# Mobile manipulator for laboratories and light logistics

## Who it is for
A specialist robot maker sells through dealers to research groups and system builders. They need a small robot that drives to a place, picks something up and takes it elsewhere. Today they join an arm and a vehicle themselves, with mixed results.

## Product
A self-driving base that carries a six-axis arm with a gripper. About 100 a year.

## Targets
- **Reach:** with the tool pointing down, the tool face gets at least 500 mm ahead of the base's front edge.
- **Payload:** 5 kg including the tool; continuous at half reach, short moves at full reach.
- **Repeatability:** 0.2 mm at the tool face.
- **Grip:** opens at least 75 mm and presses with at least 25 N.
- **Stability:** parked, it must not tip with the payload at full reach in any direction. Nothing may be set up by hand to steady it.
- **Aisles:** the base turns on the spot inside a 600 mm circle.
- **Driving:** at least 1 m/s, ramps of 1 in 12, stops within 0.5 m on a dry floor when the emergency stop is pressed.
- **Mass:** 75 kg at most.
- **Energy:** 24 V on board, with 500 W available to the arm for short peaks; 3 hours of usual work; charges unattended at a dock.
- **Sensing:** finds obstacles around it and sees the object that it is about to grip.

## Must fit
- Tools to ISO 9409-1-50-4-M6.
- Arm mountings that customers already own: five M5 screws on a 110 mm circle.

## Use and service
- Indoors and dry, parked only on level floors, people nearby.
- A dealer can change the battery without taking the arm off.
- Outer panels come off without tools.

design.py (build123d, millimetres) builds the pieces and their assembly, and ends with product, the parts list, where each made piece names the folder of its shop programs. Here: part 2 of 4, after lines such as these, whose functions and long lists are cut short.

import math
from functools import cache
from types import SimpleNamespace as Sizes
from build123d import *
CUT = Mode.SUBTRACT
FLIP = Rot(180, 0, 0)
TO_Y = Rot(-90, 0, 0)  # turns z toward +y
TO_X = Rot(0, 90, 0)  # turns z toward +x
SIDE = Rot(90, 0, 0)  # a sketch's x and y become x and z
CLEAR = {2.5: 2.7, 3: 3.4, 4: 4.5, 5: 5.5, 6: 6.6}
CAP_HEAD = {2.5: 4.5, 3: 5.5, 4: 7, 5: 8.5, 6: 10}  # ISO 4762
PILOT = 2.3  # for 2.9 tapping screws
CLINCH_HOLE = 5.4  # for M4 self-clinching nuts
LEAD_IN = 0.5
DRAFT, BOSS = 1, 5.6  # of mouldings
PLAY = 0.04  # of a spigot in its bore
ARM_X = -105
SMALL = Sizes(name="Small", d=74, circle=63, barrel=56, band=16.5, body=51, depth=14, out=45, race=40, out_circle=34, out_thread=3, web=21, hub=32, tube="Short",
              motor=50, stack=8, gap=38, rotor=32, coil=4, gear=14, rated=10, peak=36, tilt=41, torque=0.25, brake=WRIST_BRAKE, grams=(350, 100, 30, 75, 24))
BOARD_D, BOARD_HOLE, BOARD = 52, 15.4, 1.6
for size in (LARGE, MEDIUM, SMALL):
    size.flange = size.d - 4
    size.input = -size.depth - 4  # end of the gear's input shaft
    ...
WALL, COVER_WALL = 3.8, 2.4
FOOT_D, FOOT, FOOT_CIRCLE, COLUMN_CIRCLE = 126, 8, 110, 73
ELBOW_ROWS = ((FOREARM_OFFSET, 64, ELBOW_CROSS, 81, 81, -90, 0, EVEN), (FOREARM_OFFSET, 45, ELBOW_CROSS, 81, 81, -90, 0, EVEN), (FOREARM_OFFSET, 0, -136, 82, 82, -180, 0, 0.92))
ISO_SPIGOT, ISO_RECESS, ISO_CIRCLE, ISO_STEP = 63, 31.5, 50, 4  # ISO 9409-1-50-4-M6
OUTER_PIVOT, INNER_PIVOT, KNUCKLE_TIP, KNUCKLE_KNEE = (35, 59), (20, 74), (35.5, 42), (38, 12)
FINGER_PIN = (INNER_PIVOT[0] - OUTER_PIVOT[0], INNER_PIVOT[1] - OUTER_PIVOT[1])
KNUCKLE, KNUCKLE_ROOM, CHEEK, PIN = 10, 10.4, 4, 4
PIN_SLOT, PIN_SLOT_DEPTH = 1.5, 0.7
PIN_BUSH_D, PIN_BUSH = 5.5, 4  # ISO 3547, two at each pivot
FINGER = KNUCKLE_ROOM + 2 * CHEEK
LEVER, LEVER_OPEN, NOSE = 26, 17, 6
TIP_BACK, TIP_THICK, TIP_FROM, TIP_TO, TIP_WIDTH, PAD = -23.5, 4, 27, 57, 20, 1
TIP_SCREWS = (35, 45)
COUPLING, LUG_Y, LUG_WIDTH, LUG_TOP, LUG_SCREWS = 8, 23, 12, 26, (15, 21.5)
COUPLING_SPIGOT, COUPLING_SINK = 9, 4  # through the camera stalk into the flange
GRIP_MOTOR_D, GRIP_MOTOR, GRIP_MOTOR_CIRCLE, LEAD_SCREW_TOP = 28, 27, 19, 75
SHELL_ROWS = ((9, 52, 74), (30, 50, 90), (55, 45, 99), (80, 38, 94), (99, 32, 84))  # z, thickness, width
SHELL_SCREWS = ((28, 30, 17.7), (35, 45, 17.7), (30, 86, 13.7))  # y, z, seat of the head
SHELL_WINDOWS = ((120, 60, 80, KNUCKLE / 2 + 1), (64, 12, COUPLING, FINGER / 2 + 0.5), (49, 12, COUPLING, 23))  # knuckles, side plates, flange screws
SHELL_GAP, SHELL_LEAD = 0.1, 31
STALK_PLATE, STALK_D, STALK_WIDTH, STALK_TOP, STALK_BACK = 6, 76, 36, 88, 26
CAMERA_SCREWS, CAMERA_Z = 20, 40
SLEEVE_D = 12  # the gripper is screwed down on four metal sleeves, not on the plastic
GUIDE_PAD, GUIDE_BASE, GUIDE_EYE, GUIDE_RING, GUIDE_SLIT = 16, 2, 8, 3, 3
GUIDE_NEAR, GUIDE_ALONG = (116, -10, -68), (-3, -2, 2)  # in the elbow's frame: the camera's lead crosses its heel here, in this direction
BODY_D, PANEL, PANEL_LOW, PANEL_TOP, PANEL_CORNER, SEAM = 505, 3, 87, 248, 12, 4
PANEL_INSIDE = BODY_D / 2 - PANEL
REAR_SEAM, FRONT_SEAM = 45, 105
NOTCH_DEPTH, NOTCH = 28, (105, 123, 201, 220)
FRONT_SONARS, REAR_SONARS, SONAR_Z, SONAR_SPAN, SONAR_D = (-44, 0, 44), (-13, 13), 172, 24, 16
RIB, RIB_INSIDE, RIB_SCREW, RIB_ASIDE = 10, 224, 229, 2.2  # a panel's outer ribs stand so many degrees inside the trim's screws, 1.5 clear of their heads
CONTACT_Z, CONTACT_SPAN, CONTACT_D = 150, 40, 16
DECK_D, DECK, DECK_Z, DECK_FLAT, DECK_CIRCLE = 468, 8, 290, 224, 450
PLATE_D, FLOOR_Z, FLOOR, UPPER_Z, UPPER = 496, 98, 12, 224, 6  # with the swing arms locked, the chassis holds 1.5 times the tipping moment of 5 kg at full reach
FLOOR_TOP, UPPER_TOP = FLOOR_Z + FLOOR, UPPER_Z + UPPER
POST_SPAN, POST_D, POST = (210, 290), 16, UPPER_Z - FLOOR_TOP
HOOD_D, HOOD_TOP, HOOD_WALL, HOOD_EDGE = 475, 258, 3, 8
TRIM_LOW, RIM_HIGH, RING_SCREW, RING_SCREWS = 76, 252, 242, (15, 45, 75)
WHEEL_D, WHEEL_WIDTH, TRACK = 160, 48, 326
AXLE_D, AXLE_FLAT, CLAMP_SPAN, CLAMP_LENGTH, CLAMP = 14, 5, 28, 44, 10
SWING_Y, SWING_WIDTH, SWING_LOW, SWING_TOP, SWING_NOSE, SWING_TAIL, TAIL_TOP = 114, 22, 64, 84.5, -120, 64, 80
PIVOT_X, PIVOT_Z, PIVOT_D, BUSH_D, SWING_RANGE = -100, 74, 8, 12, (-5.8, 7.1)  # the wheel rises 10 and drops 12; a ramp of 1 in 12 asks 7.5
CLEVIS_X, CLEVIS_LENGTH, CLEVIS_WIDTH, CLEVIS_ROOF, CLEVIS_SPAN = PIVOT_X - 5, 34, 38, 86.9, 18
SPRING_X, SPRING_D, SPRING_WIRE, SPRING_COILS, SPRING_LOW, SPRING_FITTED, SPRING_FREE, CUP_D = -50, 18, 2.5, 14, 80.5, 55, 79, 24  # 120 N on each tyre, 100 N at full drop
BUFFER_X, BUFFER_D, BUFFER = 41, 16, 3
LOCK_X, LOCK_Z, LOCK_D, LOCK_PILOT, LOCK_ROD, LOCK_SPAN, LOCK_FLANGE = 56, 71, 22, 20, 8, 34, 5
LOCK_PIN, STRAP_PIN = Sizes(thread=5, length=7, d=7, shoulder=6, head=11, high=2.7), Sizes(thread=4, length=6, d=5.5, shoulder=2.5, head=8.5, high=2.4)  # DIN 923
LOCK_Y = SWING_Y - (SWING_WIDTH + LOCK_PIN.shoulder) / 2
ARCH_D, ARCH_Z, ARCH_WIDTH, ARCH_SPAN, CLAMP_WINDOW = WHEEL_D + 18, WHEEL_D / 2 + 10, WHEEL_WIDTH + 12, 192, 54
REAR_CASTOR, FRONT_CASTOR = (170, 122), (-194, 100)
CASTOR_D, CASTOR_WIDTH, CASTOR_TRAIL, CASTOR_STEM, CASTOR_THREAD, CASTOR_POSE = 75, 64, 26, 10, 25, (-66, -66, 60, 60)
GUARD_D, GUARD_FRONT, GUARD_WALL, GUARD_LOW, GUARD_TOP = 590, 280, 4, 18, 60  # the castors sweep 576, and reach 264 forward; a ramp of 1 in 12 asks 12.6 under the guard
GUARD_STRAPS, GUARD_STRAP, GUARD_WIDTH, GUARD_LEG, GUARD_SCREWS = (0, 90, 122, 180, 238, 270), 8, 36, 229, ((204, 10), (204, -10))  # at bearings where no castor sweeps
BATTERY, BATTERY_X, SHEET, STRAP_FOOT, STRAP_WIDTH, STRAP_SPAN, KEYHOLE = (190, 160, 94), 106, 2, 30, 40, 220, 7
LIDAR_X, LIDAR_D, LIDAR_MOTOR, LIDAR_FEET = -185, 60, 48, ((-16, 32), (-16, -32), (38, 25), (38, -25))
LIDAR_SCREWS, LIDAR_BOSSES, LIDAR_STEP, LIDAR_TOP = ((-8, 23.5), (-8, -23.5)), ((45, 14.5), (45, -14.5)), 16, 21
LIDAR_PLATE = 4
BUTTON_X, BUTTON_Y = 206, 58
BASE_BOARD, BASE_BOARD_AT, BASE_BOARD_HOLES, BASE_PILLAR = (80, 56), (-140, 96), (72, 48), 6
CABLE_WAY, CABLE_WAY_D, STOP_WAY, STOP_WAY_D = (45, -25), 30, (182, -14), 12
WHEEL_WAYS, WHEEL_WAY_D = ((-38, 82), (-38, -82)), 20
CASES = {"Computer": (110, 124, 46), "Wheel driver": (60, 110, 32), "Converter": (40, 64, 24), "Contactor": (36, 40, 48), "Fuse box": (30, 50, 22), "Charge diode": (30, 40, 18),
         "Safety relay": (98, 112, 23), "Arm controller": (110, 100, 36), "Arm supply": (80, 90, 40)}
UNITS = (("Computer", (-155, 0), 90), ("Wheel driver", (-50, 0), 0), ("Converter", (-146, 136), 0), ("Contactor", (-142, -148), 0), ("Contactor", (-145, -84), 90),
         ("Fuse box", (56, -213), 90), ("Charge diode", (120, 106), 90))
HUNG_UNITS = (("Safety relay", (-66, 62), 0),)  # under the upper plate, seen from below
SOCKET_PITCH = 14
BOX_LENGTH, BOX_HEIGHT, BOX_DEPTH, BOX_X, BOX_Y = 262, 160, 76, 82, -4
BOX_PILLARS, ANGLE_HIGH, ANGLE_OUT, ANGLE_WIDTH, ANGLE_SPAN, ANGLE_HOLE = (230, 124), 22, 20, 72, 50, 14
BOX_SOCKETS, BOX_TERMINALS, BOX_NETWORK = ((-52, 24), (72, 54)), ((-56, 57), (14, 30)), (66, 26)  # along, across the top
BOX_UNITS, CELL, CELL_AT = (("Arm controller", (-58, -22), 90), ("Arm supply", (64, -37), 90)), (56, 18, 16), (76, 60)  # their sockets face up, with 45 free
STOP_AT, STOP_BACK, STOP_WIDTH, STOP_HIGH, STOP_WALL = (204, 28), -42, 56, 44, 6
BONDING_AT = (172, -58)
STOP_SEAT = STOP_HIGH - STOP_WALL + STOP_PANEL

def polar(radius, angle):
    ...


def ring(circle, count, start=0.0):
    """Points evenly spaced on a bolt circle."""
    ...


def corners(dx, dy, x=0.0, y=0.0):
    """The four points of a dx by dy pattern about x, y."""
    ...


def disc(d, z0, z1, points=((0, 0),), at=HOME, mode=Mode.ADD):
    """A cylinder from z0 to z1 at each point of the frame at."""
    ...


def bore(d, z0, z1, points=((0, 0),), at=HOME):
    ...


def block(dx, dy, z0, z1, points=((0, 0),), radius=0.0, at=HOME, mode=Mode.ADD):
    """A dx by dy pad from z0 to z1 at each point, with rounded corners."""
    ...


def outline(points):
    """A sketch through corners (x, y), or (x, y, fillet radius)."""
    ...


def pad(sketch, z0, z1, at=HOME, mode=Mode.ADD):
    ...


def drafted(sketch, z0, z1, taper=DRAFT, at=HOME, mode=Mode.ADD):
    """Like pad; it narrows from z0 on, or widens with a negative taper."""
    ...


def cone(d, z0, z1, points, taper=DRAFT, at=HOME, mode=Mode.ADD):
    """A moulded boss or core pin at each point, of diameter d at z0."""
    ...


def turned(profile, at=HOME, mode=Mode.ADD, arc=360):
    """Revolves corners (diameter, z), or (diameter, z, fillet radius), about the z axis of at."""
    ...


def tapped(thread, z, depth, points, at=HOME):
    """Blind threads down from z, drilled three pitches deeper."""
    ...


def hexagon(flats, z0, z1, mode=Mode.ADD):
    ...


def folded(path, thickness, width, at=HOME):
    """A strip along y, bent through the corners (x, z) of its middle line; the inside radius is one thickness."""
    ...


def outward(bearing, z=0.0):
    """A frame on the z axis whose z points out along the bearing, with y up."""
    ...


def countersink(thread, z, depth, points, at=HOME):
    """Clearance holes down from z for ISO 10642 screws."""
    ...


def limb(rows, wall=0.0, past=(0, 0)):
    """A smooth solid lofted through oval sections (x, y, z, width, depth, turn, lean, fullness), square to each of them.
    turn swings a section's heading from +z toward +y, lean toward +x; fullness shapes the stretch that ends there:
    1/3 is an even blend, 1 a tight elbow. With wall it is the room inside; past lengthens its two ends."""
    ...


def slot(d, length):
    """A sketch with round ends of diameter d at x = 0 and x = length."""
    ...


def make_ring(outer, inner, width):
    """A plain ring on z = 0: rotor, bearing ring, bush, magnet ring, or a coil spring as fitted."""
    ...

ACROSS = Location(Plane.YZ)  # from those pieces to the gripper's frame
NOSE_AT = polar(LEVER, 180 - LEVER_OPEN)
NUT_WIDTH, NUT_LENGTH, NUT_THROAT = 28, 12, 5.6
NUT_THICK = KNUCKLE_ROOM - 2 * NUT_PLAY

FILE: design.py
def make_gripper_coupling():
    """Mates with ISO 9409-1-50-4-M6; its two lugs carry the side plates."""
    spigot = ISO_RECESS - PLAY
    with BuildPart() as part:
        turned([(0, -COUPLING_SPIGOT), (spigot - 1, -COUPLING_SPIGOT), (spigot, LEAD_IN - COUPLING_SPIGOT), (spigot, 0), (ISO_SPIGOT, 0), (ISO_SPIGOT, COUPLING), (0, COUPLING)])
        block(KNUCKLE_ROOM, LUG_WIDTH, COUPLING, LUG_TOP, [(0, LUG_Y), (0, -LUG_Y)], 1)
        bore(CLEAR[6], 0, COUPLING, ring(ISO_CIRCLE, 4, 45))
        bore(6.1, 0, COUPLING, [(ISO_CIRCLE / 2, 0)])
        bore(CLEAR[3], -COUPLING_SPIGOT, COUPLING, ring(GRIP_MOTOR_CIRCLE, 2))
        bore(6, -COUPLING_SPIGOT, COUPLING_SINK - COUPLING_SPIGOT, ring(GRIP_MOTOR_CIRCLE, 2))
        bore(3, -KNUCKLE_ROOM / 2, KNUCKLE_ROOM / 2, [(y, z) for y in (LUG_Y, -LUG_Y) for z in LUG_SCREWS], ACROSS)
    return part.part


def both_sides(points):
    return [(side * p[0], p[1]) for side in (1, -1) for p in points]


def gripper_plate_outline():
    half = [(15, 38, 2), (15, COUPLING), (29, COUPLING), (43, 48, 10), (42, 66, 6), (34, 92, 4)]
    return outline(half + [(-p[0], *p[1:]) for p in half[::-1]])


def make_gripper_plate():
    with BuildPart() as part:
        pad(gripper_plate_outline(), 0, CHEEK)
        bore(PIN, 0, CHEEK, both_sides([OUTER_PIVOT, INNER_PIVOT]))
        bore(CLEAR[3], 0, CHEEK, both_sides([(LUG_Y, z) for z in LUG_SCREWS]))
        bore(3, 0, CHEEK, both_sides(SHELL_SCREWS))
    return part.part


def outer_knuckle_outline():
    """The bent outer link, with the lever whose round nose runs in the nut."""
    with BuildSketch() as plan:
        with BuildLine():
            FilletPolyline((0, 0), KNUCKLE_KNEE, KNUCKLE_TIP, radius=9)
        trace(line_width=10)
        with Locations((0, 0), KNUCKLE_TIP):
            Circle(5.5)
        add(Rot(0, 0, -LEVER_OPEN) * outline([(0, 4.5), (5 - LEVER, 1.6), (-LEVER, 1.4), (-LEVER, -1.4), (5 - LEVER, -1.6), (0, -4.5)]))
        with Locations(NOSE_AT):
            Circle(NOSE / 2)
    return plan.sketch


def make_outer_knuckle():
    with BuildPart() as part:
        pad(outer_knuckle_outline(), -KNUCKLE / 2, KNUCKLE / 2)
        bore(PIN_BUSH_D, -KNUCKLE / 2, KNUCKLE / 2, [(0, 0), KNUCKLE_TIP])
    return part.part


def make_inner_knuckle():
    length = math.hypot(*KNUCKLE_TIP)
    with BuildPart() as part:
        pad(slot(10, length), -KNUCKLE / 2, KNUCKLE / 2)
        bore(PIN_BUSH_D, -KNUCKLE / 2, KNUCKLE / 2, [(0, 0), (length, 0)])
    return part.part


FINGER_FORK, FINGER_BLADE = 22, 6.5


def finger_outline():
    blade = TIP_BACK + FINGER_BLADE
    return outline([(0, -8.5, 5.5), (8.5, 0, 5.5), (blade, 28, 6), (blade, 52, 3), (TIP_BACK, 52), (TIP_BACK, 15, 5)])


def make_finger():
    with BuildPart() as part:
        pad(finger_outline(), -FINGER / 2, FINGER / 2)
        block(60, 40, -KNUCKLE_ROOM / 2, KNUCKLE_ROOM / 2, [(-5, FINGER_FORK - 20)], mode=CUT)
        bore(PIN, -FINGER / 2, FINGER / 2, [(0, 0), FINGER_PIN])
        countersink(3, TIP_BACK + FINGER_BLADE, FINGER_BLADE, [(0, y) for y in TIP_SCREWS], TO_X)
    return part.part


def make_fingertip():
    with BuildPart() as part:
        block(TIP_WIDTH, TIP_TO - TIP_FROM, 0, TIP_THICK, [(0, (TIP_FROM + TIP_TO) / 2)], 2.5)
        bore(3, 0, TIP_THICK, [(0, y) for y in TIP_SCREWS])
    return part.part


def make_finger_pad():
    with BuildPart() as part:
        block(TIP_WIDTH, TIP_TO - TIP_FROM, 0, PAD, [(0, (TIP_FROM + TIP_TO) / 2)], 2.5)
    return part.part


def pin_profile(d, grip):
    """A headed pivot pin, from its tip; the clearance comes off the shank, and its neck is pressed into the first cheek."""
    shank, neck = d - PLAY, d + 0.03
    return [(shank - 0.8, -grip - 2.5), (shank, -grip - 2.1), (shank, -2.8), (neck, -2.4), (neck, 0), (d + 4, 0), (d + 4, 1.2), (d + 3, 1.7)]


def pivot_pin(d, grip, groove, width, slotted=False):
    profile = pin_profile(d, grip)
    with BuildPart() as part:
        turned([(0, profile[0][1]), *profile, (0, profile[-1][1])])
        turned([(groove, -grip), (d, -grip), (d, -grip - width), (groove, -grip - width)], mode=CUT)  # DIN 6799
        if slotted:
            block(d + 6, PIN_SLOT, profile[-1][1] - PIN_SLOT_DEPTH, profile[-1][1], mode=CUT)
    return part.part


FINGER_PIN_SIZES = (PIN, FINGER + 0.1, 3.2, 0.7)
SWING_PIN_SIZES = (PIVOT_D, CLEVIS_WIDTH + 0.1, 6, 0.9)


def make_finger_pin():
    return pivot_pin(*FINGER_PIN_SIZES, slotted=True)


def gripper_nut_outline():
    x, y, jaw = NUT_WIDTH / 2, NUT_LENGTH / 2, NOSE / 2 + 0.03
    half = [(x, -y, 1), (x, -jaw, 1), (NUT_THROAT, -jaw, 2.5), (NUT_THROAT, jaw, 2.5), (x, jaw, 1), (x, y, 1)]
    return outline(half + [(-p[0], -p[1], p[2]) for p in half])


def make_gripper_nut():
    with BuildPart() as part:
        pad(gripper_nut_outline(), -NUT_THICK / 2, NUT_THICK / 2)
        bore(6, -NUT_LENGTH / 2, NUT_LENGTH / 2, at=TO_Y)
    return part.part


def gripper_body(wall):
    """Half of the gripper's outside, drafted along x; with wall, the room inside it."""
    last = len(SHELL_ROWS) - 1
    with BuildPart() as part:
        for k, (z, thick, wide) in enumerate(SHELL_ROWS):
            x, y, end = thick / 2 - wall, wide / 2 - wall, (k == 0) - (k == last)
            with BuildSketch(Plane(Pos(0, 0, z + end * wall) * Rot(0, -1.5 * end, 0))):
                add(outline([(-10, -y - 0.3), (x, 0.6 - y, 11 - wall), (x, y - 0.6, 11 - wall), (-10, y + 0.3)]))
        loft()
        fillet(part.faces().sort_by(Axis.Z)[-1].edges().sort_by(Axis.X)[1:], 7 - wall)
    return part.part


def make_gripper_shell():
    """One of two like halves, screwed to a side plate."""
    with BuildPart() as room:
        add(gripper_body(COVER_WALL))
        cone(9, FINGER / 2, 40, both_sides(SHELL_SCREWS), -DRAFT, ACROSS, CUT)
    with BuildPart() as part:
        add(gripper_body(0))
        add(room.part, mode=CUT)
        split(bisect_by=Plane.YZ.offset(SHELL_GAP))
        for wide, long, z, deep in SHELL_WINDOWS:
            drafted(outline(corners(wide, long, 0, z)), 0, deep, 3, ACROSS, CUT)
        bore(5, -60, 60, [(0, SHELL_LEAD)], SIDE)
        for row in SHELL_SCREWS:
            cone(CLEAR[3], row[2], 0, both_sides([row]), -DRAFT, ACROSS, CUT)
            cone(5.8, row[2], 40, both_sides([row]), -DRAFT, ACROSS, CUT)
    return part.part


def make_gripper_motor():
    with BuildPart() as part:
        disc(GRIP_MOTOR_D, 0, GRIP_MOTOR)
        chamfer(part.edges().filter_by(GeomType.CIRCLE), 1)
        bore(6.1, 8, GRIP_MOTOR)
        bore(3, 0, 6, ring(GRIP_MOTOR_CIRCLE, 2))
    return part.part


def make_gripper_screw():
    with BuildPart() as part:
        disc(6, 8.05, LEAD_SCREW_TOP - COUPLING)
    return part.part


# ---------------------------------------------------------------- wrist camera
def make_camera_stalk():
    clear = SMALL.d / 2 + 1.5
    with BuildPart() as part:
        disc(STALK_D, -STALK_PLATE, ISO_STEP - 0.3)
        pad(outline([(28, -STALK_PLATE), (44, -STALK_PLATE, 4), (52, 3, 6), (STALK_TOP, 5, 5), (STALK_TOP, 48), (STALK_TOP - 8, 48), (STALK_TOP - 8, STALK_BACK, 4),
                     (clear, STALK_BACK), (clear, ISO_STEP - 0.3), (28, ISO_STEP - 0.3)]), -STALK_WIDTH / 2, STALK_WIDTH / 2, SIDE)
        for side in (1, -1):
            block(30, 10, side * (STALK_WIDTH / 2 - 3), side * STALK_WIDTH / 2, [(62, 15)], 4, SIDE, CUT)
        bore(ISO_SPIGOT + 0.4, 0, ISO_STEP)
        bore(ISO_RECESS + 0.3, -STALK_PLATE, 0)
        bore(SLEEVE_D + 0.3, -STALK_PLATE, 0, ring(ISO_CIRCLE, 4, 45))
        bore(6.3, -STALK_PLATE, 0, [(ISO_CIRCLE / 2, 0)])
        bore(CLEAR[3], STALK_TOP - 8, STALK_TOP, both_sides([(CAMERA_SCREWS / 2, CAMERA_Z)]), ACROSS)
    return part.part


LENS_AT = ((128, 0), (128, 26), (128, -26))


def make_camera():
    """Foot, tilt neck, head, and the monitor clip folded up behind it."""
    with BuildPart() as part:
        pad(outline([(STALK_TOP, 26), (STALK_TOP, 58, 2), (STALK_TOP + 14, 60, 3), (STALK_TOP + 18, 26, 3)]), -38, 38, SIDE)
        pad(outline([(STALK_TOP + 12, 30), (STALK_TOP + 12, 57), (114, 66, 5), (134, 66, 5), (197, 19), (196, 15), (146, 28)]), -6, 6, SIDE)
        block(38, 84, 18, 50, [LENS_AT[0]], 12)
        disc(13, -20, 20, [(STALK_TOP + 16, 22)], SIDE)  # barrel of the tilt hinge
        bore(16, 18, 20, LENS_AT)
        bore(3, STALK_TOP, STALK_TOP + 6, both_sides([(CAMERA_SCREWS / 2, CAMERA_Z)]), ACROSS)
    return part.part


def make_camera_lens():
    with BuildPart() as part:
        disc(16, 19, 20)
    return part.part


def guide_seat():
    """On the elbow's skin, with z out of it and x along the lead."""
    point = limb(ELBOW_ROWS).closest_points(GUIDE_NEAR)[0]
    out = (Vector(GUIDE_NEAR) - point).normalized()
    return Plane(point, out.cross(Vector(GUIDE_ALONG)).cross(out), out).location


GUIDE, GUIDE_HIGH = guide_seat(), GUIDE_BASE + (GUIDE_EYE + GUIDE_RING) / 2


def make_lead_guide():
    """The camera's lead clips in through the slit and slides in the eye. The soft base takes the elbow's curve."""
    with BuildPart() as part:
        block(GUIDE_PAD, GUIDE_PAD, -GUIDE_RING, GUIDE_BASE, radius=3)
        add(GUIDE.inverse() * limb(ELBOW_ROWS), mode=CUT)
        with Locations(Pos(0, 0, GUIDE_HIGH) * TO_X):
            Torus((GUIDE_EYE + GUIDE_RING) / 2, GUIDE_RING / 2)
        block(GUIDE_PAD, GUIDE_SLIT, GUIDE_HIGH, GUIDE_HIGH + GUIDE_EYE, mode=CUT)
    return part.part


def make_case(dx, dy, dz):
    """A plain case on z = 0."""
    with BuildPart() as part:
        block(dx, dy, 0, dz, radius=min(dx, dy) / 12)
        chamfer(part.faces().sort_by(Axis.Z)[-1].edges(), 1)
    return part.part


# ---------------------------------------------------------------- chassis frame
def moved(at, points):
    return [tuple((at * Pos(x, y)).position)[:2] for x, y in points]


def unit_screws(case):
    return [(0, side * (case[1] / 2 + 6)) for side in (1, -1)]


def unit_holes(units):
    return [p for name, at, turn in units for p in moved(Pos(at) * Rot(0, 0, turn), unit_screws(CASES[name]))]


def on_arc(length):
    """The angle that a length takes on the panels' middle."""
    return math.degrees(length / (BODY_D / 2 - PANEL / 2))


POSTS = corners(*POST_SPAN)
CASTORS = [(x, side * y) for x, y in (REAR_CASTOR, FRONT_CASTOR) for side in (1, -1)]
DOORS = [side * (FRONT_SEAM + REAR_SEAM) / 2 for side in (1, -1)]
GRIPS = [side * a for side in (1, -1) for a in (REAR_SEAM + on_arc(15), FRONT_SEAM - on_arc(15))]
QUARTERS = [REAR_SEAM + 90 * k for k in range(4)]
RECESS_HOLES = [polar(RIB_SCREW, a) for a in GRIPS]
RING_HOLES = [polar(RING_SCREW, q + a) for q in QUARTERS for a in RING_SCREWS]
CLEVIS_HOLES = corners(CLEVIS_SPAN, 2 * SWING_Y, CLEVIS_X)
CUP_HOLES = [(SPRING_X, SWING_Y), (SPRING_X, -SWING_Y)]
STRAP_HOLES = corners(STRAP_SPAN, STRAP_WIDTH / 2)
STRAP_SCREWS, STRAP_PINS = STRAP_HOLES[::3], STRAP_HOLES[1:3]
LOCK_HOLES, LOCK_SCREWS = [(LOCK_X, LOCK_Y), (LOCK_X, -LOCK_Y)], corners(LOCK_SPAN, 2 * LOCK_Y, LOCK_X)
GUARD_HOLES = [p for a in GUARD_STRAPS for p in moved(Rot(0, 0, a), GUARD_SCREWS)]
FLOOR_M4 = unit_holes(UNITS) + moved(Pos(BATTERY_X, 0), STRAP_HOLES) + corners(ARCH_SPAN, TRACK)
LIDAR_AT, LIDAR_PLATE_HOLES = Pos(LIDAR_X, 0, UPPER_TOP), corners(44, 98, 11)
UPPER_M4 = moved(LIDAR_AT, LIDAR_PLATE_HOLES) + moved(FLIP, unit_holes(HUNG_UNITS))
BASE_BOARD_PILLARS = corners(*BASE_BOARD_HOLES, *BASE_BOARD_AT)
BUTTONS = [(BUTTON_X, BUTTON_Y), (BUTTON_X, -BUTTON_Y)]
SENSOR_WAY = (-70, 96)
ARM = Pos(ARM_X, 0, DECK_Z) * Rot(0, 0, 180)
ANGLE_HOLES = corners(ANGLE_SPAN, BOX_LENGTH + 2 * ANGLE_HOLE, BOX_X + BOX_DEPTH / 2, BOX_Y)
STOP_SCREWS = [(-28, 12), (-28, -12)]


def floor_plate_outline():
    with BuildSketch() as plan:
        Circle(PLATE_D / 2)
        with Locations((0, TRACK / 2), (0, -TRACK / 2)):
            RectangleRounded(WHEEL_D + 12, WHEEL_WIDTH + 10, 6, mode=CUT)
        with Locations((0, SWING_Y + SWING_WIDTH / 2), (0, -SWING_Y - SWING_WIDTH / 2)):
            RectangleRounded(CLAMP_WINDOW, 2 * SWING_WIDTH + 6, 4, mode=CUT)
        with Locations(*WHEEL_WAYS):
            Circle(WHEEL_WAY_D / 2, mode=CUT)
    return plan.sketch


def make_floor_plate():
    with BuildPart() as part:
        pad(floor_plate_outline(), 0, FLOOR)
        bore(CLEAR[6], 0, FLOOR, POSTS + CLEVIS_HOLES)
        bore(CLEAR[3], 0, FLOOR, RECESS_HOLES + RING_HOLES)
        bore(CUP_D, 0, FLOOR, CUP_HOLES)
        bore(CASTOR_STEM + 0.5, 0, FLOOR, CASTORS)
        bore(LOCK_PILOT, 0, FLOOR, LOCK_HOLES)
        bore(5, 0, FLOOR, LOCK_SCREWS + GUARD_HOLES)
        bore(4, 0, FLOOR, FLOOR_M4)
    return part.part


def upper_plate_outline():
    with BuildSketch() as plan:
        Circle(PLATE_D / 2)
        with Locations(CABLE_WAY, SENSOR_WAY):
            Circle(CABLE_WAY_D / 2, mode=CUT)
        with Locations((LIDAR_X + 16, 0)):
            RectangleRounded(104, 84, 12, mode=CUT)
    return plan.sketch


def make_upper_plate():
    with BuildPart() as part:
        pad(upper_plate_outline(), 0, UPPER)
        bore(CLEAR[6], 0, UPPER, POSTS)
        bore(CLEAR[3], 0, UPPER, RECESS_HOLES + RING_HOLES)
        bore(3, 0, UPPER, BASE_BOARD_PILLARS)
        bore(4, 0, UPPER, UPPER_M4)
    return part.part


def make_lidar_plate():
    """Hangs under the upper plate, centred by its countersunk screws."""
    with BuildPart() as part:
        block(68, 110, 0, LIDAR_PLATE, [(11, 0)], 8)
        bore(3, 0, LIDAR_PLATE, LIDAR_FEET)
        countersink(4, 0, LIDAR_PLATE, LIDAR_PLATE_HOLES, FLIP)
    return part.part


def make_frame_post():
    with BuildPart() as part:
        disc(POST_D, 0, POST)
        chamfer(part.edges().filter_by(GeomType.CIRCLE), LEAD_IN)
        tapped(6, POST, 13, [(0, 0)])
        tapped(6, 0, 13, [(0, 0)], FLIP)
    return part.part


DECK_POST = DECK_Z - DECK - UPPER_TOP
DECK_POST_PROFILE = [(4.6, -14), (6, -13.3), (6, 0), (POST_D - 2, 0), (POST_D - 2, HOOD_TOP - UPPER_TOP), (POST_D + 4, HOOD_TOP - UPPER_TOP), (POST_D + 4, DECK_POST)]
DECK_POST_FLATS = 17


def make_deck_post():
    """Its stud draws the upper plate onto a frame post, and its collar holds the hood down."""
    with BuildPart() as part:
        turned([(0, DECK_POST_PROFILE[0][1]), *DECK_POST_PROFILE, (0, DECK_POST)])
        tapped(6, DECK_POST, 13, [(0, 0)])
        block(4, 20, DECK_POST - 10, DECK_POST, ring(DECK_POST_FLATS + 4, 2), mode=CUT)
    return part.part


def deck_outline():
    with BuildSketch() as plan:
        Circle(DECK_D / 2)
        with Locations((DECK_FLAT + 20, 0)):
            Rectangle(40, DECK_D, mode=CUT)
    return plan.sketch


DECK_M5 = moved(ARM, ring(FOOT_CIRCLE, 5))
DECK_M4 = ANGLE_HOLES + moved(Pos(STOP_AT), STOP_SCREWS) + ring(DECK_CIRCLE, 6)[1:] + [BONDING_AT]


def make_deck():
    with BuildPart() as part:
        pad(deck_outline(), -DECK, 0)
        countersink(6, 0, DECK, POSTS)
        bore(5, -DECK, 0, DECK_M5)
        bore(4, -DECK, 0, DECK_M4)
        bore(CABLE_WAY_D, -DECK, 0, [CABLE_WAY])
        bore(STOP_WAY_D, -DECK, 0, [STOP_WAY])
    return part.part


# ---------------------------------------------------------------- chassis skin
def lidar_outline(room=0.0, turret=LIDAR_D + 4, motor=34):
    """The lidar's teardrop: turret at the origin, motor toward +x."""
    big, small = turret / 2 + room, motor / 2 + room
    angle = math.degrees(math.acos((big - small) / LIDAR_MOTOR))
    (ax, ay), (bx, by) = polar(big, angle), polar(small, angle)
    with BuildSketch() as plan:
        with BuildLine():
            ThreePointArc((ax, ay), (-big, 0), (ax, -ay))
            Line((ax, -ay), (LIDAR_MOTOR + bx, -by))
            ThreePointArc((LIDAR_MOTOR + bx, -by), (LIDAR_MOTOR + small, 0), (LIDAR_MOTOR + bx, by))
            Line((LIDAR_MOTOR + bx, by), (ax, ay))
        make_face()
    return plan.sketch


def hood_form(wall):
    high = HOOD_TOP - UPPER_TOP - wall
    with BuildPart() as part:
        turned([(0, 0), (HOOD_D - 2 * wall, 0), (HOOD_D - 2 * wall - 2 * high * math.tan(math.radians(3)), high, HOOD_EDGE - wall), (0, high)])
    return part.part


def make_hood():
    high = HOOD_TOP - UPPER_TOP
    with BuildPart() as part:
        add(hood_form(0))
        add(hood_form(HOOD_WALL), mode=CUT)
        bore(POST_D - 1, high - 5, high, POSTS)
        bore(16.5, high - 5, high, BUTTONS)
        bore(CABLE_WAY_D, high - 5, high, [CABLE_WAY])
        pad(lidar_outline(2), high - 5, high, Pos(LIDAR_X, 0), CUT)
    return part.part


def panel_end(notched):
    """Corners of a panel's end, as (length in from its edge, height)."""
    low, a, b, high = NOTCH
    notch = [(0, high, 6), (NOTCH_DEPTH, b, 6), (NOTCH_DEPTH, a, 6), (0, low, 6)] if notched else []
    return [(0, PANEL_TOP, PANEL_CORNER), *notch, (0, PANEL_LOW, 3)]


def sonar_holes(bearings):
    return [(a + side * on_arc(SONAR_SPAN / 2), SONAR_Z, SONAR_D + 0.8) for a in bearings for side in (1, -1)]


CONTACTS = ring(CONTACT_SPAN, 2, 90)
FRONT_PANEL = Sizes(half=180 - FRONT_SEAM - on_arc(SEAM / 2), notched=False, holes=sonar_holes(FRONT_SONARS))
REAR_PANEL = Sizes(half=REAR_SEAM - on_arc(SEAM / 2), notched=False, holes=sonar_holes(REAR_SONARS) + [(0, CONTACT_Z + z, CONTACT_D + 1.2) for _, z in CONTACTS])
SIDE_DOOR = Sizes(half=(FRONT_SEAM - REAR_SEAM) / 2 - on_arc(SEAM / 2), notched=True, holes=[])


def panel(sizes):
    """A sheet bent hot round the chassis, centred on +x."""
    with BuildSketch() as scrap:
        add(outline([(-5, PANEL_LOW - 1), (NOTCH_DEPTH + 5, PANEL_LOW - 1), (NOTCH_DEPTH + 5, PANEL_TOP + 1), (-5, PANEL_TOP + 1)]))
        add(outline(panel_end(sizes.notched) + [(50, PANEL_LOW), (50, PANEL_TOP)]), mode=CUT)
    with BuildPart() as part:
        turned([(2 * PANEL_INSIDE, PANEL_LOW), (BODY_D, PANEL_LOW), (BODY_D, PANEL_TOP), (2 * PANEL_INSIDE, PANEL_TOP)], Rot(0, 0, -sizes.half - 0.5), arc=2 * sizes.half + 1)
        pad(scrap.sketch, RIB_INSIDE, BODY_D, outward(-sizes.half), CUT)
        pad(scrap.sketch, -BODY_D, -RIB_INSIDE, outward(sizes.half + 180), CUT)
        for bearing, z, d in sizes.holes:
            bore(d, RIB_INSIDE, BODY_D, at=outward(bearing, z))
    return part.part


def make_front_panel():
    return panel(FRONT_PANEL)


def make_rear_panel():
    return panel(REAR_PANEL)


def make_side_door():
    return panel(SIDE_DOOR)


def panel_rib_outline():
    high, web = POST - 0.5, PANEL_INSIDE - 9
    return outline([(RIB_INSIDE, 0), (PANEL_INSIDE - 0.05, 0), (PANEL_INSIDE - 0.05, high), (RIB_INSIDE, high), (RIB_INSIDE, high - 12), (web, high - 18, 4), (web, 18, 4), (RIB_INSIDE, 12)])


def make_panel_rib():
    """Bonded to the inside of a panel, it stands between the two plates and carries the panel."""
    with BuildPart() as part:
        pad(panel_rib_outline(), -RIB / 2, RIB / 2, SIDE)
    return part.part


def recess_tray(wall):
    """The hollow behind a door's notch, grown by wall."""
    with BuildPart() as part:
        for x, top, half in ((RIB_SCREW + 5 - wall, POST - 24, 20), (BODY_D / 2, POST - 5, 21)):
            with BuildSketch(Plane.YZ.offset(x)):
                low = 25.5 - half
                add(outline([(y, z, 3 + wall) for y, z in corners(2 * (half + wall), top - low + 2 * wall, 0, (top + low) / 2)]))
        loft()
    return part.part


def recess_moulding():
    """A tray that stays on the frame, with a flange that door and panel lie on, and a lug for each plate's screw."""
    high = POST - 0.2
    with BuildPart() as part:
        block(12, 58, 0.5, high - 0.5, [(PANEL_INSIDE, 0)])
        bore(2 * (PANEL_INSIDE - COVER_WALL), 0, high)
        add(recess_tray(COVER_WALL))
        for z in (6.3, high - 6.3):
            drafted(outline(corners(5.8, 12, 0, z)), RIB_INSIDE, PANEL_INSIDE + 1, -0.7, ACROSS)
        disc(2 * PANEL_INSIDE, -1, POST + 1, mode=Mode.INTERSECT)
        add(recess_tray(0), mode=CUT)
    return part.part


def make_grip_recess():
    with BuildPart() as part:
        add(recess_moulding())
        bore(PILOT, 0, POST, [(RIB_SCREW, 0)])
    return part.part


RING_SEAT = 2 * PANEL_INSIDE - 0.6
RING_BOSSES = [polar(RING_SCREW, a) for a in RING_SCREWS]
TRIM_INSIDE, TRIM_LEDGE = 2 * RING_SCREW - 12, PANEL_LOW - 0.3


def make_trim_quarter():
    floor = TRIM_LOW + COVER_WALL
    with BuildPart() as part:
        turned([(TRIM_INSIDE + 0.2, TRIM_LOW), (BODY_D - 1.4, TRIM_LOW, 4), (BODY_D - 1, TRIM_LEDGE), (RING_SEAT, TRIM_LEDGE), (RING_SEAT - 0.5, FLOOR_Z),
                (RING_SEAT - 4, FLOOR_Z), (RING_SEAT - 4.8, floor), (TRIM_INSIDE, floor)], Rot(0, 0, 0.05), arc=89.9)
        cone(BOSS, FLOOR_Z, TRIM_LOW + 1, RING_BOSSES, -0.6)
        cone(PILOT + 0.1, FLOOR_Z, floor, RING_BOSSES, 0.6, mode=CUT)
    return part.part


def make_rim_quarter():
    inside = HOOD_D + 1
    with BuildPart() as part:
        turned([(inside, UPPER_TOP), (inside + 6, UPPER_TOP), (inside + 6.8, RIM_HIGH - 3), (RING_SEAT, PANEL_TOP - COVER_WALL), (RING_SEAT - 0.2, PANEL_TOP),
                (inside + 6, RIM_HIGH), (inside + 0.8, RIM_HIGH)], Rot(0, 0, 0.05), arc=89.9)
        cone(BOSS, UPPER_TOP, RIM_HIGH - 2.5, RING_BOSSES, -0.6)
        cone(PILOT + 0.1, UPPER_TOP, RIM_HIGH - 3, RING_BOSSES, 0.6, mode=CUT)
    return part.part


def make_sonar():
    with BuildPart() as part:
        block(20, 50, -12, 12, [(PANEL_INSIDE - 6, 0)])
        disc(2 * PANEL_INSIDE, -12, 12, mode=Mode.INTERSECT)
        disc(SONAR_D, PANEL_INSIDE - 4, BODY_D / 2 - 0.8, ring(SONAR_SPAN, 2), outward(0))
    return part.part


CONTACT_SEAT, CONTACT_BACK = PANEL_INSIDE - 4, 11


def make_contact_block():
    with BuildPart() as part:
        block(2 * CONTACT_BACK, 26, -CONTACT_SPAN / 2 - 13, CONTACT_SPAN / 2 + 13, [(PANEL_INSIDE, 0)])
        disc(2 * PANEL_INSIDE - 0.1, -CONTACT_SPAN, CONTACT_SPAN, mode=Mode.INTERSECT)
        bore(CONTACT_D + 0.6, CONTACT_SEAT, BODY_D, CONTACTS, outward(0))
        bore(CLEAR[4], RIB_INSIDE, BODY_D, CONTACTS, outward(0))
    return part.part


CONTACT_LENGTH = 11


def make_charging_contact():
    with BuildPart() as part:
        turned([(0, 0), (CONTACT_D, 0), (CONTACT_D, CONTACT_LENGTH - 1), (CONTACT_D - 2, CONTACT_LENGTH), (0, CONTACT_LENGTH)])
        tapped(4, 0, 6.4, [(0, 0)], FLIP)
    return part.part


# ---------------------------------------------------------------- wheels
def swing_arm_outline():
    with BuildSketch() as plan:
        add(outline([(SWING_NOSE, SWING_LOW, 8), (SWING_TAIL, SWING_LOW, 6), (SWING_TAIL, TAIL_TOP, 6), (CLAMP_LENGTH / 2 + 9, TAIL_TOP, 6),
                     (CLAMP_LENGTH / 2, SWING_TOP), (SWING_NOSE, SWING_TOP)]))
        add(Pos(0, WHEEL_D / 2) * Rot(0, 0, 90) * slot(AXLE_D, 20), mode=CUT)
    return plan.sketch


def make_swing_arm():
    with BuildPart() as part:
        pad(swing_arm_outline(), -SWING_WIDTH / 2, SWING_WIDTH / 2, SIDE)
        bore(BUSH_D, -SWING_WIDTH / 2, SWING_WIDTH / 2, [(PIVOT_X, PIVOT_Z)], SIDE)
        bore(CLEAR[6], SWING_LOW, SWING_TOP, ring(CLAMP_SPAN, 2))
        bore(11, SWING_LOW, SWING_LOW + 2, ring(CLAMP_SPAN, 2))
        bore(SPRING_D + 1, SPRING_LOW, SWING_TOP, [(SPRING_X, 0)])
        bore(LOCK_PIN.thread, -SWING_WIDTH / 2, SWING_WIDTH / 2, [(LOCK_X, LOCK_Z)], SIDE)
    return part.part


def make_axle_clamp():
    """Bears on the axle's flat, half a millimetre clear of the arm; the flat's shoulder sets the wheel's place. Its screws take 3.5 N m."""
    with BuildPart() as part:
        block(CLAMP_LENGTH, SWING_WIDTH, 0, CLAMP, radius=2)
        bore(6, 0, CLAMP, ring(CLAMP_SPAN, 2))
    return part.part


def make_clevis():
    with BuildPart() as part:
        block(CLEVIS_LENGTH, CLEVIS_WIDTH, SWING_LOW, FLOOR_Z, [(CLEVIS_X, 0)])
        block(CLEVIS_LENGTH, SWING_WIDTH + 0.3, SWING_LOW, CLEVIS_ROOF, [(CLEVIS_X, 0)], mode=CUT)
        bore(PIVOT_D, -CLEVIS_WIDTH / 2, CLEVIS_WIDTH / 2, [(PIVOT_X, PIVOT_Z)], SIDE)
        bore(6, CLEVIS_ROOF, FLOOR_Z, moved(Pos(CLEVIS_X, 0), ring(CLEVIS_SPAN, 2)))
    return part.part


def make_swing_pin():
    return pivot_pin(*SWING_PIN_SIZES)


CUP_DEPTH = SPRING_LOW + SPRING_FITTED - FLOOR_Z
CUP_PROFILE = [(CUP_D - 1.5, CUP_DEPTH + 3), (CUP_D - 0.5, CUP_DEPTH + 2.5), (CUP_D - 0.5, FLOOR + 1), (CUP_D + 0.06, FLOOR), (CUP_D + 0.06, 0), (CUP_D + 4, 0), (CUP_D + 4, -2)]


def make_wheel_spring():
    return make_ring(SPRING_D, SPRING_D - 2 * SPRING_WIRE, SPRING_FITTED)


def make_spring_cup():
    with BuildPart() as part:
        turned([(0, CUP_DEPTH + 3), *CUP_PROFILE, (SPRING_D + 2.5, -2), (SPRING_D + 2.5, CUP_DEPTH), (0, CUP_DEPTH)])
    return part.part


def make_buffer():
    with BuildPart() as part:
        turned([(0, 0), (BUFFER_D, 0), (0.84 * BUFFER_D, -BUFFER), (0, -BUFFER)])
    return part.part


def make_lock_cylinder():
    """z = 0 on the floor plate. With current its valve is open and it damps the wheel; without, it holds the swing arm rigid."""
    with BuildPart() as part:
        turned([(0, -FLOOR), (LOCK_PILOT - 1.2, -FLOOR), (LOCK_PILOT - 0.2, LEAD_IN - FLOOR), (LOCK_PILOT - 0.2, 0), (LOCK_D, 0), (LOCK_D, 64), (0, 64)])
        block(LOCK_SPAN + 12, LOCK_D + 2, 0, LOCK_FLANGE, radius=5)
        block(LOCK_D + 2, LOCK_D + 2, 64, 86, radius=2)
        bore(CLEAR[5], 0, LOCK_FLANGE, ring(LOCK_SPAN, 2))
        bore(LOCK_ROD + 0.05, -FLOOR, 12)
        bore(2 * LOCK_ROD + 0.05, 12, 58)
    return part.part

def make_lock_rod():
    """The slot in its eye takes up the arc of the swing arm's pin."""
    eye = Pos(-2, 0, LOCK_Z - FLOOR_TOP) * SIDE
    half = LOCK_PIN.shoulder / 2 - 0.5
    with BuildPart() as part:
        disc(LOCK_ROD, -FLOOR - 5, 34)
        disc(2 * LOCK_ROD, 34, 40)
        block(6, 2 * half, LOCK_Z - FLOOR_TOP, 0)
        pad(slot(LOCK_PIN.d + 6, 2.5), -half, half, eye)
        pad(slot(LOCK_PIN.d + 0.05, 2.5), -half, half, eye, CUT)
    return part.part


def arch_form(wall):
    """The room over a tyre at the top of its travel, grown by wall."""
    with BuildPart() as part:
        drafted(outline(corners(2 * ARCH_D, ARCH_WIDTH + 2 * wall)), 0, ARCH_D / 2, 1.5)
        disc(ARCH_D + 2 * wall, -ARCH_WIDTH, ARCH_WIDTH, [(0, ARCH_Z - FLOOR_TOP)], SIDE, Mode.INTERSECT)
        fillet(part.edges().filter_by(GeomType.LINE, reverse=True), 3 + wall)
    return part.part


def make_wheel_arch():
    """Keeps what the tyre throws out of the electrics; its tab covers the window of the axle clamp."""
    ear, tab = ARCH_SPAN / 2 + 6, SWING_Y - SWING_WIDTH / 2 - 6 - TRACK / 2
    with BuildPart() as part:
        add(arch_form(COVER_WALL))
        drafted(outline([(*p, 4) for p in corners(2 * ear, 14)]), 0, COVER_WALL, 3)
        drafted(outline([(*p, 4) for p in corners(CLAMP_WINDOW + 6, -tab, 0, tab / 2)]), 0, COVER_WALL, 3)
        add(arch_form(0), mode=CUT)
        cone(CLEAR[4], 0, COVER_WALL, ring(ARCH_SPAN, 2), -DRAFT, mode=CUT)
    return part.part


RIM_D = WHEEL_D - 30


def make_wheel_stator():
    """Axle and stator; z runs outward from the wheel's middle, y is up."""
    end = SWING_Y - SWING_WIDTH / 2 - TRACK / 2
    with BuildPart() as part:
        disc(AXLE_D - 0.02, end, 0)
        disc(RIM_D - 24, -15, 15)
        block(AXLE_D, 4, end, end + SWING_WIDTH, [(0, AXLE_FLAT + 2)], mode=CUT)
    return part.part


def make_wheel_rotor():
    half = WHEEL_WIDTH / 2
    with BuildPart() as part:
        turned([(0, half), (RIM_D - 50, half), (RIM_D - 30, half - 3), (RIM_D, half - 3), (RIM_D, 3 - half), (RIM_D - 30, 3 - half), (RIM_D - 50, -half), (AXLE_D + 0.05, -half),
                (AXLE_D + 0.05, -15.05), (RIM_D - 23, -15.05), (RIM_D - 23, 15.05), (0, 15.05)])
        disc(7, half - 3, half - 1, ring(RIM_D - 14, 6))
    return part.part


def make_tyre():
    half = WHEEL_WIDTH / 2
    with BuildPart() as part:
        turned([(RIM_D, -half), (WHEEL_D, -half, 10), (WHEEL_D, half, 10), (RIM_D, half)])
        for z in (-9, -1, 7):
            turned([(WHEEL_D - 3, z), (WHEEL_D + 1, z), (WHEEL_D + 1, z + 2), (WHEEL_D - 3, z + 2)], mode=CUT)
    return part.part


def guard_outline(wall):
    """Round, with a flat in front that leaves the gripper room; with wall, the room inside."""
    with BuildSketch() as plan:
        Circle(GUARD_D / 2 - wall)
        with Locations((wall - GUARD_FRONT - 50, 0)):
            Rectangle(100, GUARD_D, mode=CUT)
    return plan.sketch


def make_castor_guard():
    """A rolled hoop on welded straps. It keeps feet from the castors, and catches the base if a hard stop of the arm rocks it."""
    foot, arm = FLOOR_Z - GUARD_STRAP / 2, GUARD_TOP - GUARD_STRAP / 2 - 2
    with BuildPart() as part:
        pad(guard_outline(0), GUARD_LOW, GUARD_TOP)
        pad(guard_outline(GUARD_WALL), GUARD_LOW, GUARD_TOP, mode=CUT)
        for bearing in GUARD_STRAPS:
            end = (GUARD_FRONT if bearing == 180 else GUARD_D / 2) - GUARD_WALL + 1
            path = [(GUARD_SCREWS[0][0] - 8, foot), (GUARD_LEG, foot), (GUARD_LEG, arm), (end, arm)]
            folded(path, GUARD_STRAP, GUARD_WIDTH, Rot(0, 0, bearing))
        bore(CLEAR[5], FLOOR_Z - GUARD_STRAP, FLOOR_Z, GUARD_HOLES)
    return part.part


def make_castor_stem():
    with BuildPart() as part:
        turned([(0, FLOOR_Z - 16), (26, FLOOR_Z - 16), (26, FLOOR_Z - 10), (14, FLOOR_Z - 10), (14, FLOOR_Z), (CASTOR_STEM, FLOOR_Z), (CASTOR_STEM, FLOOR_Z + CASTOR_THREAD), (0, FLOOR_Z + CASTOR_THREAD)])
        hexagon(24, FLOOR_Z - 3, FLOOR_Z)
    return part.part


def make_castor_fork():
    with BuildPart() as part:
        disc(38, CASTOR_D + 4.5, FLOOR_Z - 3.05)
        pad(outline([(-15, CASTOR_D + 5), (-10, 45, 20), (CASTOR_TRAIL, 16, 14), (CASTOR_TRAIL + 22, 42, 14), (12, CASTOR_D + 5)]), -4, 4, SIDE)
        bore(26.1, FLOOR_Z - 16.05, FLOOR_Z - 9.95)
        bore(14.1, FLOOR_Z - 10, FLOOR_Z)
        bore(10.06, -4, 4, [(CASTOR_TRAIL, CASTOR_D / 2)], SIDE)
    return part.part


def make_castor_wheels():
    half = CASTOR_WIDTH / 2
    with BuildPart() as part:
        turned([(0, 0), (10, 0), (10, 4.1), (20, 4.1), (20, 5), (CASTOR_D, 5, 3), (CASTOR_D, half, 5), (CASTOR_D - 18, half), (CASTOR_D - 22, half - 3), (22, half - 3), (18, half), (0, half)])
        mirror(about=Plane.XY)
    return part.part


# ---------------------------------------------------------------- chassis electrics
STRAP_SIDE, TRAY_SIDE = ((side + SHEET) / 2 + 0.5 for side in BATTERY[:2])
TRAY_PATH = [(-TRAY_SIDE, 22), (-TRAY_SIDE, SHEET / 2), (TRAY_SIDE, SHEET / 2), (TRAY_SIDE, 22)]
STRAP_HALF = [(BATTERY[0] / 2 + STRAP_FOOT, 1.5 * SHEET), (STRAP_SIDE, 1.5 * SHEET), (STRAP_SIDE, BATTERY[2] + 1.5 * SHEET)]
STRAP_PATH = [(-x, z) for x, z in STRAP_HALF] + STRAP_HALF[::-1]
TRAY_LENGTH = BATTERY[0] + 2 * STRAP_FOOT


def make_battery():
    with BuildPart() as part:
        block(*BATTERY[:2], 0, BATTERY[2], radius=13)
        chamfer(part.edges().filter_by(Plane.XY), SHEET)
    return part.part


def make_battery_tray():
    """Drawn with its length along y."""
    with BuildPart() as part:
        folded(TRAY_PATH, SHEET, TRAY_LENGTH)
        bore(CLEAR[4], 0, SHEET, [(y, x) for x, y in STRAP_HOLES])
    return part.part


def make_battery_strap():
    """Keyholes hook its front foot under two shoulder screws. With the two screws behind the rear panel out, battery and strap slide out."""
    with BuildPart() as part:
        folded(STRAP_PATH, SHEET, STRAP_WIDTH)
        bore(CLEAR[4], 0, 2 * SHEET, STRAP_SCREWS)
        for x, y in STRAP_PINS:
            pad(slot(STRAP_PIN.d + 0.3, KEYHOLE), 0, 2 * SHEET, Pos(x - KEYHOLE, y), CUT)
            bore(STRAP_PIN.head + 0.5, 0, 2 * SHEET, [(x - KEYHOLE, y)])
    return part.part


def make_unit(dx, dy, dz, side_sockets=False):
    """A ribbed case with a mounting ear at each end, and two rows of terminals in its top or a row of sockets in its +x side."""
    rows, ribs = (dy - 12) // (2 * SOCKET_PITCH), (dx - 28) // 12
    row = [SOCKET_PITCH * k for k in range(-rows, rows + 1)]
    with BuildPart() as part:
        block(dx, dy, 0, dz, radius=2)
        block(min(dx, 40) - 4, dy + 24, 0, 3, radius=3)
        block(2, dy - 10, dz - 3, dz, [(6 * k, 0) for k in range(-ribs, ribs + 1)], mode=CUT)
        if side_sockets:
            block(8, 10, dz / 2 - 4, dz / 2 + 4, [(dx / 2, y) for y in row[1:-1]], mode=CUT)
        else:
            block(7, 8, dz - 4, dz, both_sides([(dx / 2 - 6, y) for y in row]), mode=CUT)
        bore(CLEAR[4], 0, 3, unit_screws((dx, dy, dz)))
    return part.part


def make_base_board():
    with BuildPart() as part:
        block(*BASE_BOARD, 0, BOARD)
        bore(3.2, 0, BOARD, corners(*BASE_BOARD_HOLES))
    return part.part


LIDAR_DECK = HOOD_TOP - UPPER_TOP


def make_lidar_base():
    with BuildPart() as part:
        pad(lidar_outline(), 0, LIDAR_DECK)
        pad(lidar_outline(-1.2), LIDAR_DECK - 1.5, LIDAR_DECK, mode=CUT)
        pad(lidar_outline(0, LIDAR_D - 2, 21), LIDAR_DECK - 1.5, LIDAR_DECK - 0.7)
        disc(8, LIDAR_DECK - 1.5, LIDAR_DECK, [(LIDAR_MOTOR, 0)])
        disc(4.5, LIDAR_DECK - 1.5, LIDAR_DECK + 1, LIDAR_BOSSES)
        bore(2, LIDAR_DECK - 3, LIDAR_DECK + 1, LIDAR_BOSSES)
        disc(15, 0, 4, LIDAR_FEET)
        bore(7, 4, LIDAR_DECK, LIDAR_FEET)
        bore(CLEAR[3], 0, 4, LIDAR_FEET)
        bore(30.1, LIDAR_DECK - 10.05, LIDAR_DECK - 4.95)
        bore(20.1, LIDAR_DECK - 5, LIDAR_DECK)
    return part.part


def make_lidar_turret():
    edge = LIDAR_D / 2 + 2
    with BuildPart() as part:
        turned([(0, -10), (30, -10), (30, -5), (20, -5), (20, 1), (LIDAR_D - 4, 1), (LIDAR_D - 4, 5), (LIDAR_D, 5), (LIDAR_D, LIDAR_TOP, 2), (0, LIDAR_TOP)])
        block(10, LIDAR_D, 6, LIDAR_TOP, [(-LIDAR_D / 2, 0)], mode=CUT)
        bore(9, LIDAR_D / 2 - 9, LIDAR_D, [(-8, 13), (8, 13)], outward(180))  # laser and lens
        bore(6, LIDAR_TOP - 4, LIDAR_TOP, LIDAR_SCREWS)
        disc(4, LIDAR_TOP - 4, LIDAR_TOP - 2.4, LIDAR_SCREWS)  # heads of the cover's screws
        for dx, dy in ((2.2, 0.5), (0.5, 2.2)):
            block(dx, dy, LIDAR_TOP - 3.2, LIDAR_TOP, LIDAR_SCREWS, mode=CUT)
        bore(2.5, LIDAR_TOP - 0.4, LIDAR_TOP)
        block(0.8, edge - 5, LIDAR_TOP - 1, LIDAR_TOP, [(LIDAR_STEP, (edge + 5) / 2)], mode=CUT)
        pad(outline([(LIDAR_STEP, -edge), (edge, -edge), (edge, 2), (LIDAR_STEP + 7, -2), (LIDAR_STEP, -2)]), LIDAR_TOP - 2.5, LIDAR_TOP, mode=CUT)
    return part.part


def make_lidar_pulley():
    with BuildPart() as part:
        turned([(0, 0), (14, 0), (14, 4), (17, 4), (17, 5.5), (14, 5.5), (14, 4.8), (4, 4.8), (4, 5.5), (0, 5.5)])
        bore(2.6, 1, 5, ring(9, 5))
        bore(1.6, 4.8, 5.5)
    return part.part


def make_lidar_belt():
    with BuildPart() as part:
        pad(lidar_outline(1.4, LIDAR_D - 4, 14), 1.8, 3.4)
        pad(lidar_outline(0.03, LIDAR_D - 4, 14), 1.8, 3.4, mode=CUT)
    return part.part


def make_grommet(d, wall):
    with BuildPart() as part:
        turned([(d - 5, -2), (d, -2), (round(1.15 * d), -0.6), (round(1.15 * d), 0), (d, 0), (d, wall), (d + 5, wall), (d + 5, wall + 2, 1), (d - 5, wall + 2, 1)])
    return part.part


def make_panel_button():
    with BuildPart() as part:
        turned([(0, -22), (13, -22), (13, -12), (16, -12), (16, 0), (24, 0), (22, 3), (16, 3), (16, 2), (15, 2), (15, 3), (0, 3)])
    return part.part


def make_nut(thread, flats, high, insert=0.0):
    with BuildPart() as part:
        hexagon(flats, 0, high)
        disc(0.9 * flats, 0, high + insert)
        bore(thread, 0, high + insert)
    return part.part


def make_socket(d):
    """A round keyed socket with a thread of d behind its flange, and one in front for the plug's nut."""
    with BuildPart() as part:
        disc(d, -6, 9)
        disc(d + 4, 0, 2)
        bore(d - 3, 3, 9)
        block(2, 1, 3, 9, [(d / 2 - 1.5, 0)])
    return part.part


def make_plug(d):
    with BuildPart() as part:
        turned([(d, 2), (d + 4, 2), (d + 4, 12), (d + 1, 12), (d + 1, 10 + 0.7 * d), (0.6 * d, 12 + d), (0, 12 + d), (0, 9), (d, 9)])
    return part.part


# ---------------------------------------------------------------- control box: x along it, y up, z across
BOX = Pos(BOX_X, BOX_Y, DECK_Z + BOX_HEIGHT / 2) * ACROSS
BOX_TOP = Pos(0, BOX_HEIGHT / 2, 0) * Rot(-90, 0, 0) * Rot(0, 0, 180)  # x runs back along the box, y across it
CASE_PATH = [(x * (BOX_LENGTH - SHEET) / 2, z) for x, z in ((-1, 0), (-1, BOX_DEPTH - SHEET / 2), (1, BOX_DEPTH - SHEET / 2), (1, 0))]
BACK_PATH = [(x * (BOX_HEIGHT - SHEET) / 2, z) for x, z in ((-1, BOX_DEPTH - SHEET - 1), (-1, SHEET / 2), (1, SHEET / 2), (1, BOX_DEPTH - SHEET - 1))]
BACK_LENGTH = BOX_LENGTH - 2 * SHEET - 1
ANGLE_PATH = [(SHEET / 2, ANGLE_HIGH), (SHEET / 2, SHEET / 2), (ANGLE_OUT, SHEET / 2)]
CLINCH_HOLES = [(ANGLE_HOLE - BOX_HEIGHT / 2, BOX_DEPTH / 2 + side * ANGLE_SPAN / 2) for side in (1, -1)]
TERMINAL_HOLE, NETWORK_HOLE = (70, 9), (17, 15)


def on_top(points):
    return [(-along, across) for along, across in points]


def make_box_case():
    with BuildPart() as part:
        folded(CASE_PATH, SHEET, BOX_HEIGHT)
        bore(CLEAR[4], BOX_DEPTH - SHEET, BOX_DEPTH, corners(*BOX_PILLARS))
        bore(CLINCH_HOLE, -BOX_LENGTH, BOX_LENGTH, CLINCH_HOLES, ACROSS)
    return part.part


def make_box_back():
    with BuildPart() as part:
        folded(BACK_PATH, SHEET, BACK_LENGTH, Rot(0, 0, 90))
        bore(CLEAR[4], 0, SHEET, corners(*BOX_PILLARS))
        bore(CLINCH_HOLE, 0, SHEET, unit_holes(BOX_UNITS))
        bore(16.2, -SHEET, 0, on_top(BOX_SOCKETS), BOX_TOP)
        block(*TERMINAL_HOLE, -SHEET, 0, on_top(BOX_TERMINALS), 1, BOX_TOP, CUT)
        block(*NETWORK_HOLE, -SHEET, 0, on_top([BOX_NETWORK]), 1, BOX_TOP, CUT)
    return part.part


def make_box_foot():
    with BuildPart() as part:
        folded(ANGLE_PATH, SHEET, ANGLE_WIDTH)
        bore(CLEAR[4], 0, SHEET, [(ANGLE_HOLE, side * ANGLE_SPAN / 2) for side in (1, -1)])
        bore(CLEAR[4], 0, SHEET, both_sides([(ANGLE_SPAN / 2, ANGLE_HOLE)]), ACROSS)
    return part.part


def make_snap_connector(length, width, high, ways):
    """A feed-through connector whose barbs catch under the sheet."""
    with BuildPart() as part:
        block(length - 0.2, width - 0.2, -12, 0, radius=1)
        block(length + 4, width + 5, 0, high, radius=1)
        barb = [(length / 2 - 0.1, -SHEET - 4), (length / 2 + 0.4, -SHEET - 0.05)]
        pad(outline(barb + [(-x, z) for x, z in barb[::-1]]), -2, 2, SIDE)
        block(length / ways - 2, width - 4, high - 6, high, [(length * ((k + 0.5) / ways - 0.5), 0) for k in range(ways)], mode=CUT)
        block(length - 2.6, width - 2.6, -12, -1, mode=CUT)
    return part.part


def make_usb_hub():
    with BuildPart() as part:
        add(make_case(28, 68, 16))
        block(16, 12.5, 5, 10, [(14, 15 * k - 22.5) for k in range(4)], mode=CUT)
    return part.part


# ---------------------------------------------------------------- stop button
HOLDER_SCREWS = [(-24, 14), (-24, 30)]
HOLDER, PARKED_PLUG = 10, (-11, 86)


def make_stop_bracket():
    """Two walls and a post take the blow on the button."""
    side = STOP_WIDTH / 2
    with BuildPart() as part:
        pad(outline([(STOP_BACK, -side), (34, -side, 27), (34, side, 27), (STOP_BACK, side)]), 0, STOP_WALL)
        pad(outline([(STOP_BACK, 8 - side), (19, 8 - side, 8), (19, side, 8), (STOP_BACK, side)]), STOP_HIGH - STOP_WALL, STOP_HIGH)
        block(STOP_WALL, STOP_WIDTH - 8, 0, STOP_HIGH, [(STOP_BACK + STOP_WALL / 2, 4)])
        block(48, STOP_WALL, 0, STOP_HIGH, [(STOP_BACK + 24, side - STOP_WALL / 2)])
        block(8, 8, 0, STOP_HIGH, [(7, 12 - side)])
        bore(16.4, STOP_WALL, STOP_HIGH)
        bore(22.4, STOP_SEAT, STOP_HIGH)
        bore(CLEAR[4], 0, STOP_WALL, STOP_SCREWS)
        bore(8.4, STOP_HIGH - STOP_WALL, STOP_HIGH, STOP_SCREWS)
        bore(9, 0, STOP_WALL, [(25, 4)])
        bore(CLEAR[3], -side, STOP_WALL - side, HOLDER_SCREWS, SIDE)
    return part.part


def make_plug_holder():
    """The grey loop beside the stop button: it fends off knocks, and parks the service lead's plug."""
    with BuildPart() as part:
        pad(outline([(-32, 6, 3), (6, 14), (54, 40, 3), (55, 52, 3), (14, 98), (10, 116, 2), (2, 112, 2), (0, 102), (-22, 92, 4), (-32, 72)]), 0, HOLDER)
        pad(outline([(-14, 20, 3), (3, 21, 3), (44, 45, 2), (11, 84, 3), (-14, 72, 3)]), 0, HOLDER, mode=CUT)
        bore(PILOT, 0, HOLDER, HOLDER_SCREWS)
        block(12, 9, 0, HOLDER, [PARKED_PLUG], mode=CUT)
    return part.part


def make_service_plug():
    """Its two latches catch behind the holder."""
    with BuildPart() as part:
        block(11.6, 8.6, 0, HOLDER)
        block(15, 13, HOLDER, HOLDER + 16, radius=3)
        barb = [(5.4, -2.5), (6.5, -0.1), (5.8, -0.1), (5.8, 0)]
        pad(outline(barb + [(-x, z) for x, z in barb[::-1]]), -2, 2, SIDE)
        block(1, 10, -3, HOLDER - 1, ring(8.4, 2), mode=CUT)
    return part.part


def make_stop_button():
    with BuildPart() as part:
        turned([(0, -18), (13, -18), (13, -10), (16, -10), (16, 0), (20, 0), (20, 5), (16, 5), (16, 13), (30, 13), (30, 25, 6), (0, 27)])
    return part.part


def make_stop_contacts():
    with BuildPart() as part:
        block(18, 18, -33, -11, radius=2)
        bore(12.92, -18, -11)
    return part.part


# ---------------------------------------------------------------- standard parts
def make_screw(kind, d, length):
    head = {"Cap": [(d, 0), (CAP_HEAD.get(d), 0), (CAP_HEAD.get(d), d)], "Button": [(d, 0), (1.9 * d, 0), (1.9 * d, 0.1 * d), (1.5 * d, 0.38 * d), (0.85 * d, 0.55 * d)],
            "Countersunk": [(d, -0.62 * d), (2.24 * d, 0)], "Tapping": [(d, 0), (1.9 * d, 0), (1.9 * d, 0.48 * d), (1.25 * d, 0.83 * d)]}[kind]
    top = head[-1][1]
    with BuildPart() as part:
        turned([(0, -length), (0.78 * d, -length), (d, 0.12 * d - length), *head, (0, top)])
        hexagon(0.62 * d, top - 0.45 * d, top, CUT)
    return part.part


def make_shoulder_screw(size):
    top = size.shoulder + size.high
    with BuildPart() as part:
        turned([(0, -size.length), (size.thread, -size.length), (size.thread, 0), (size.d, 0), (size.d, size.shoulder), (size.head, size.shoulder), (size.head, top, 0.5), (0, top)])
        block(1.2, size.head, top - 1.2, top, mode=CUT)
    return part.part
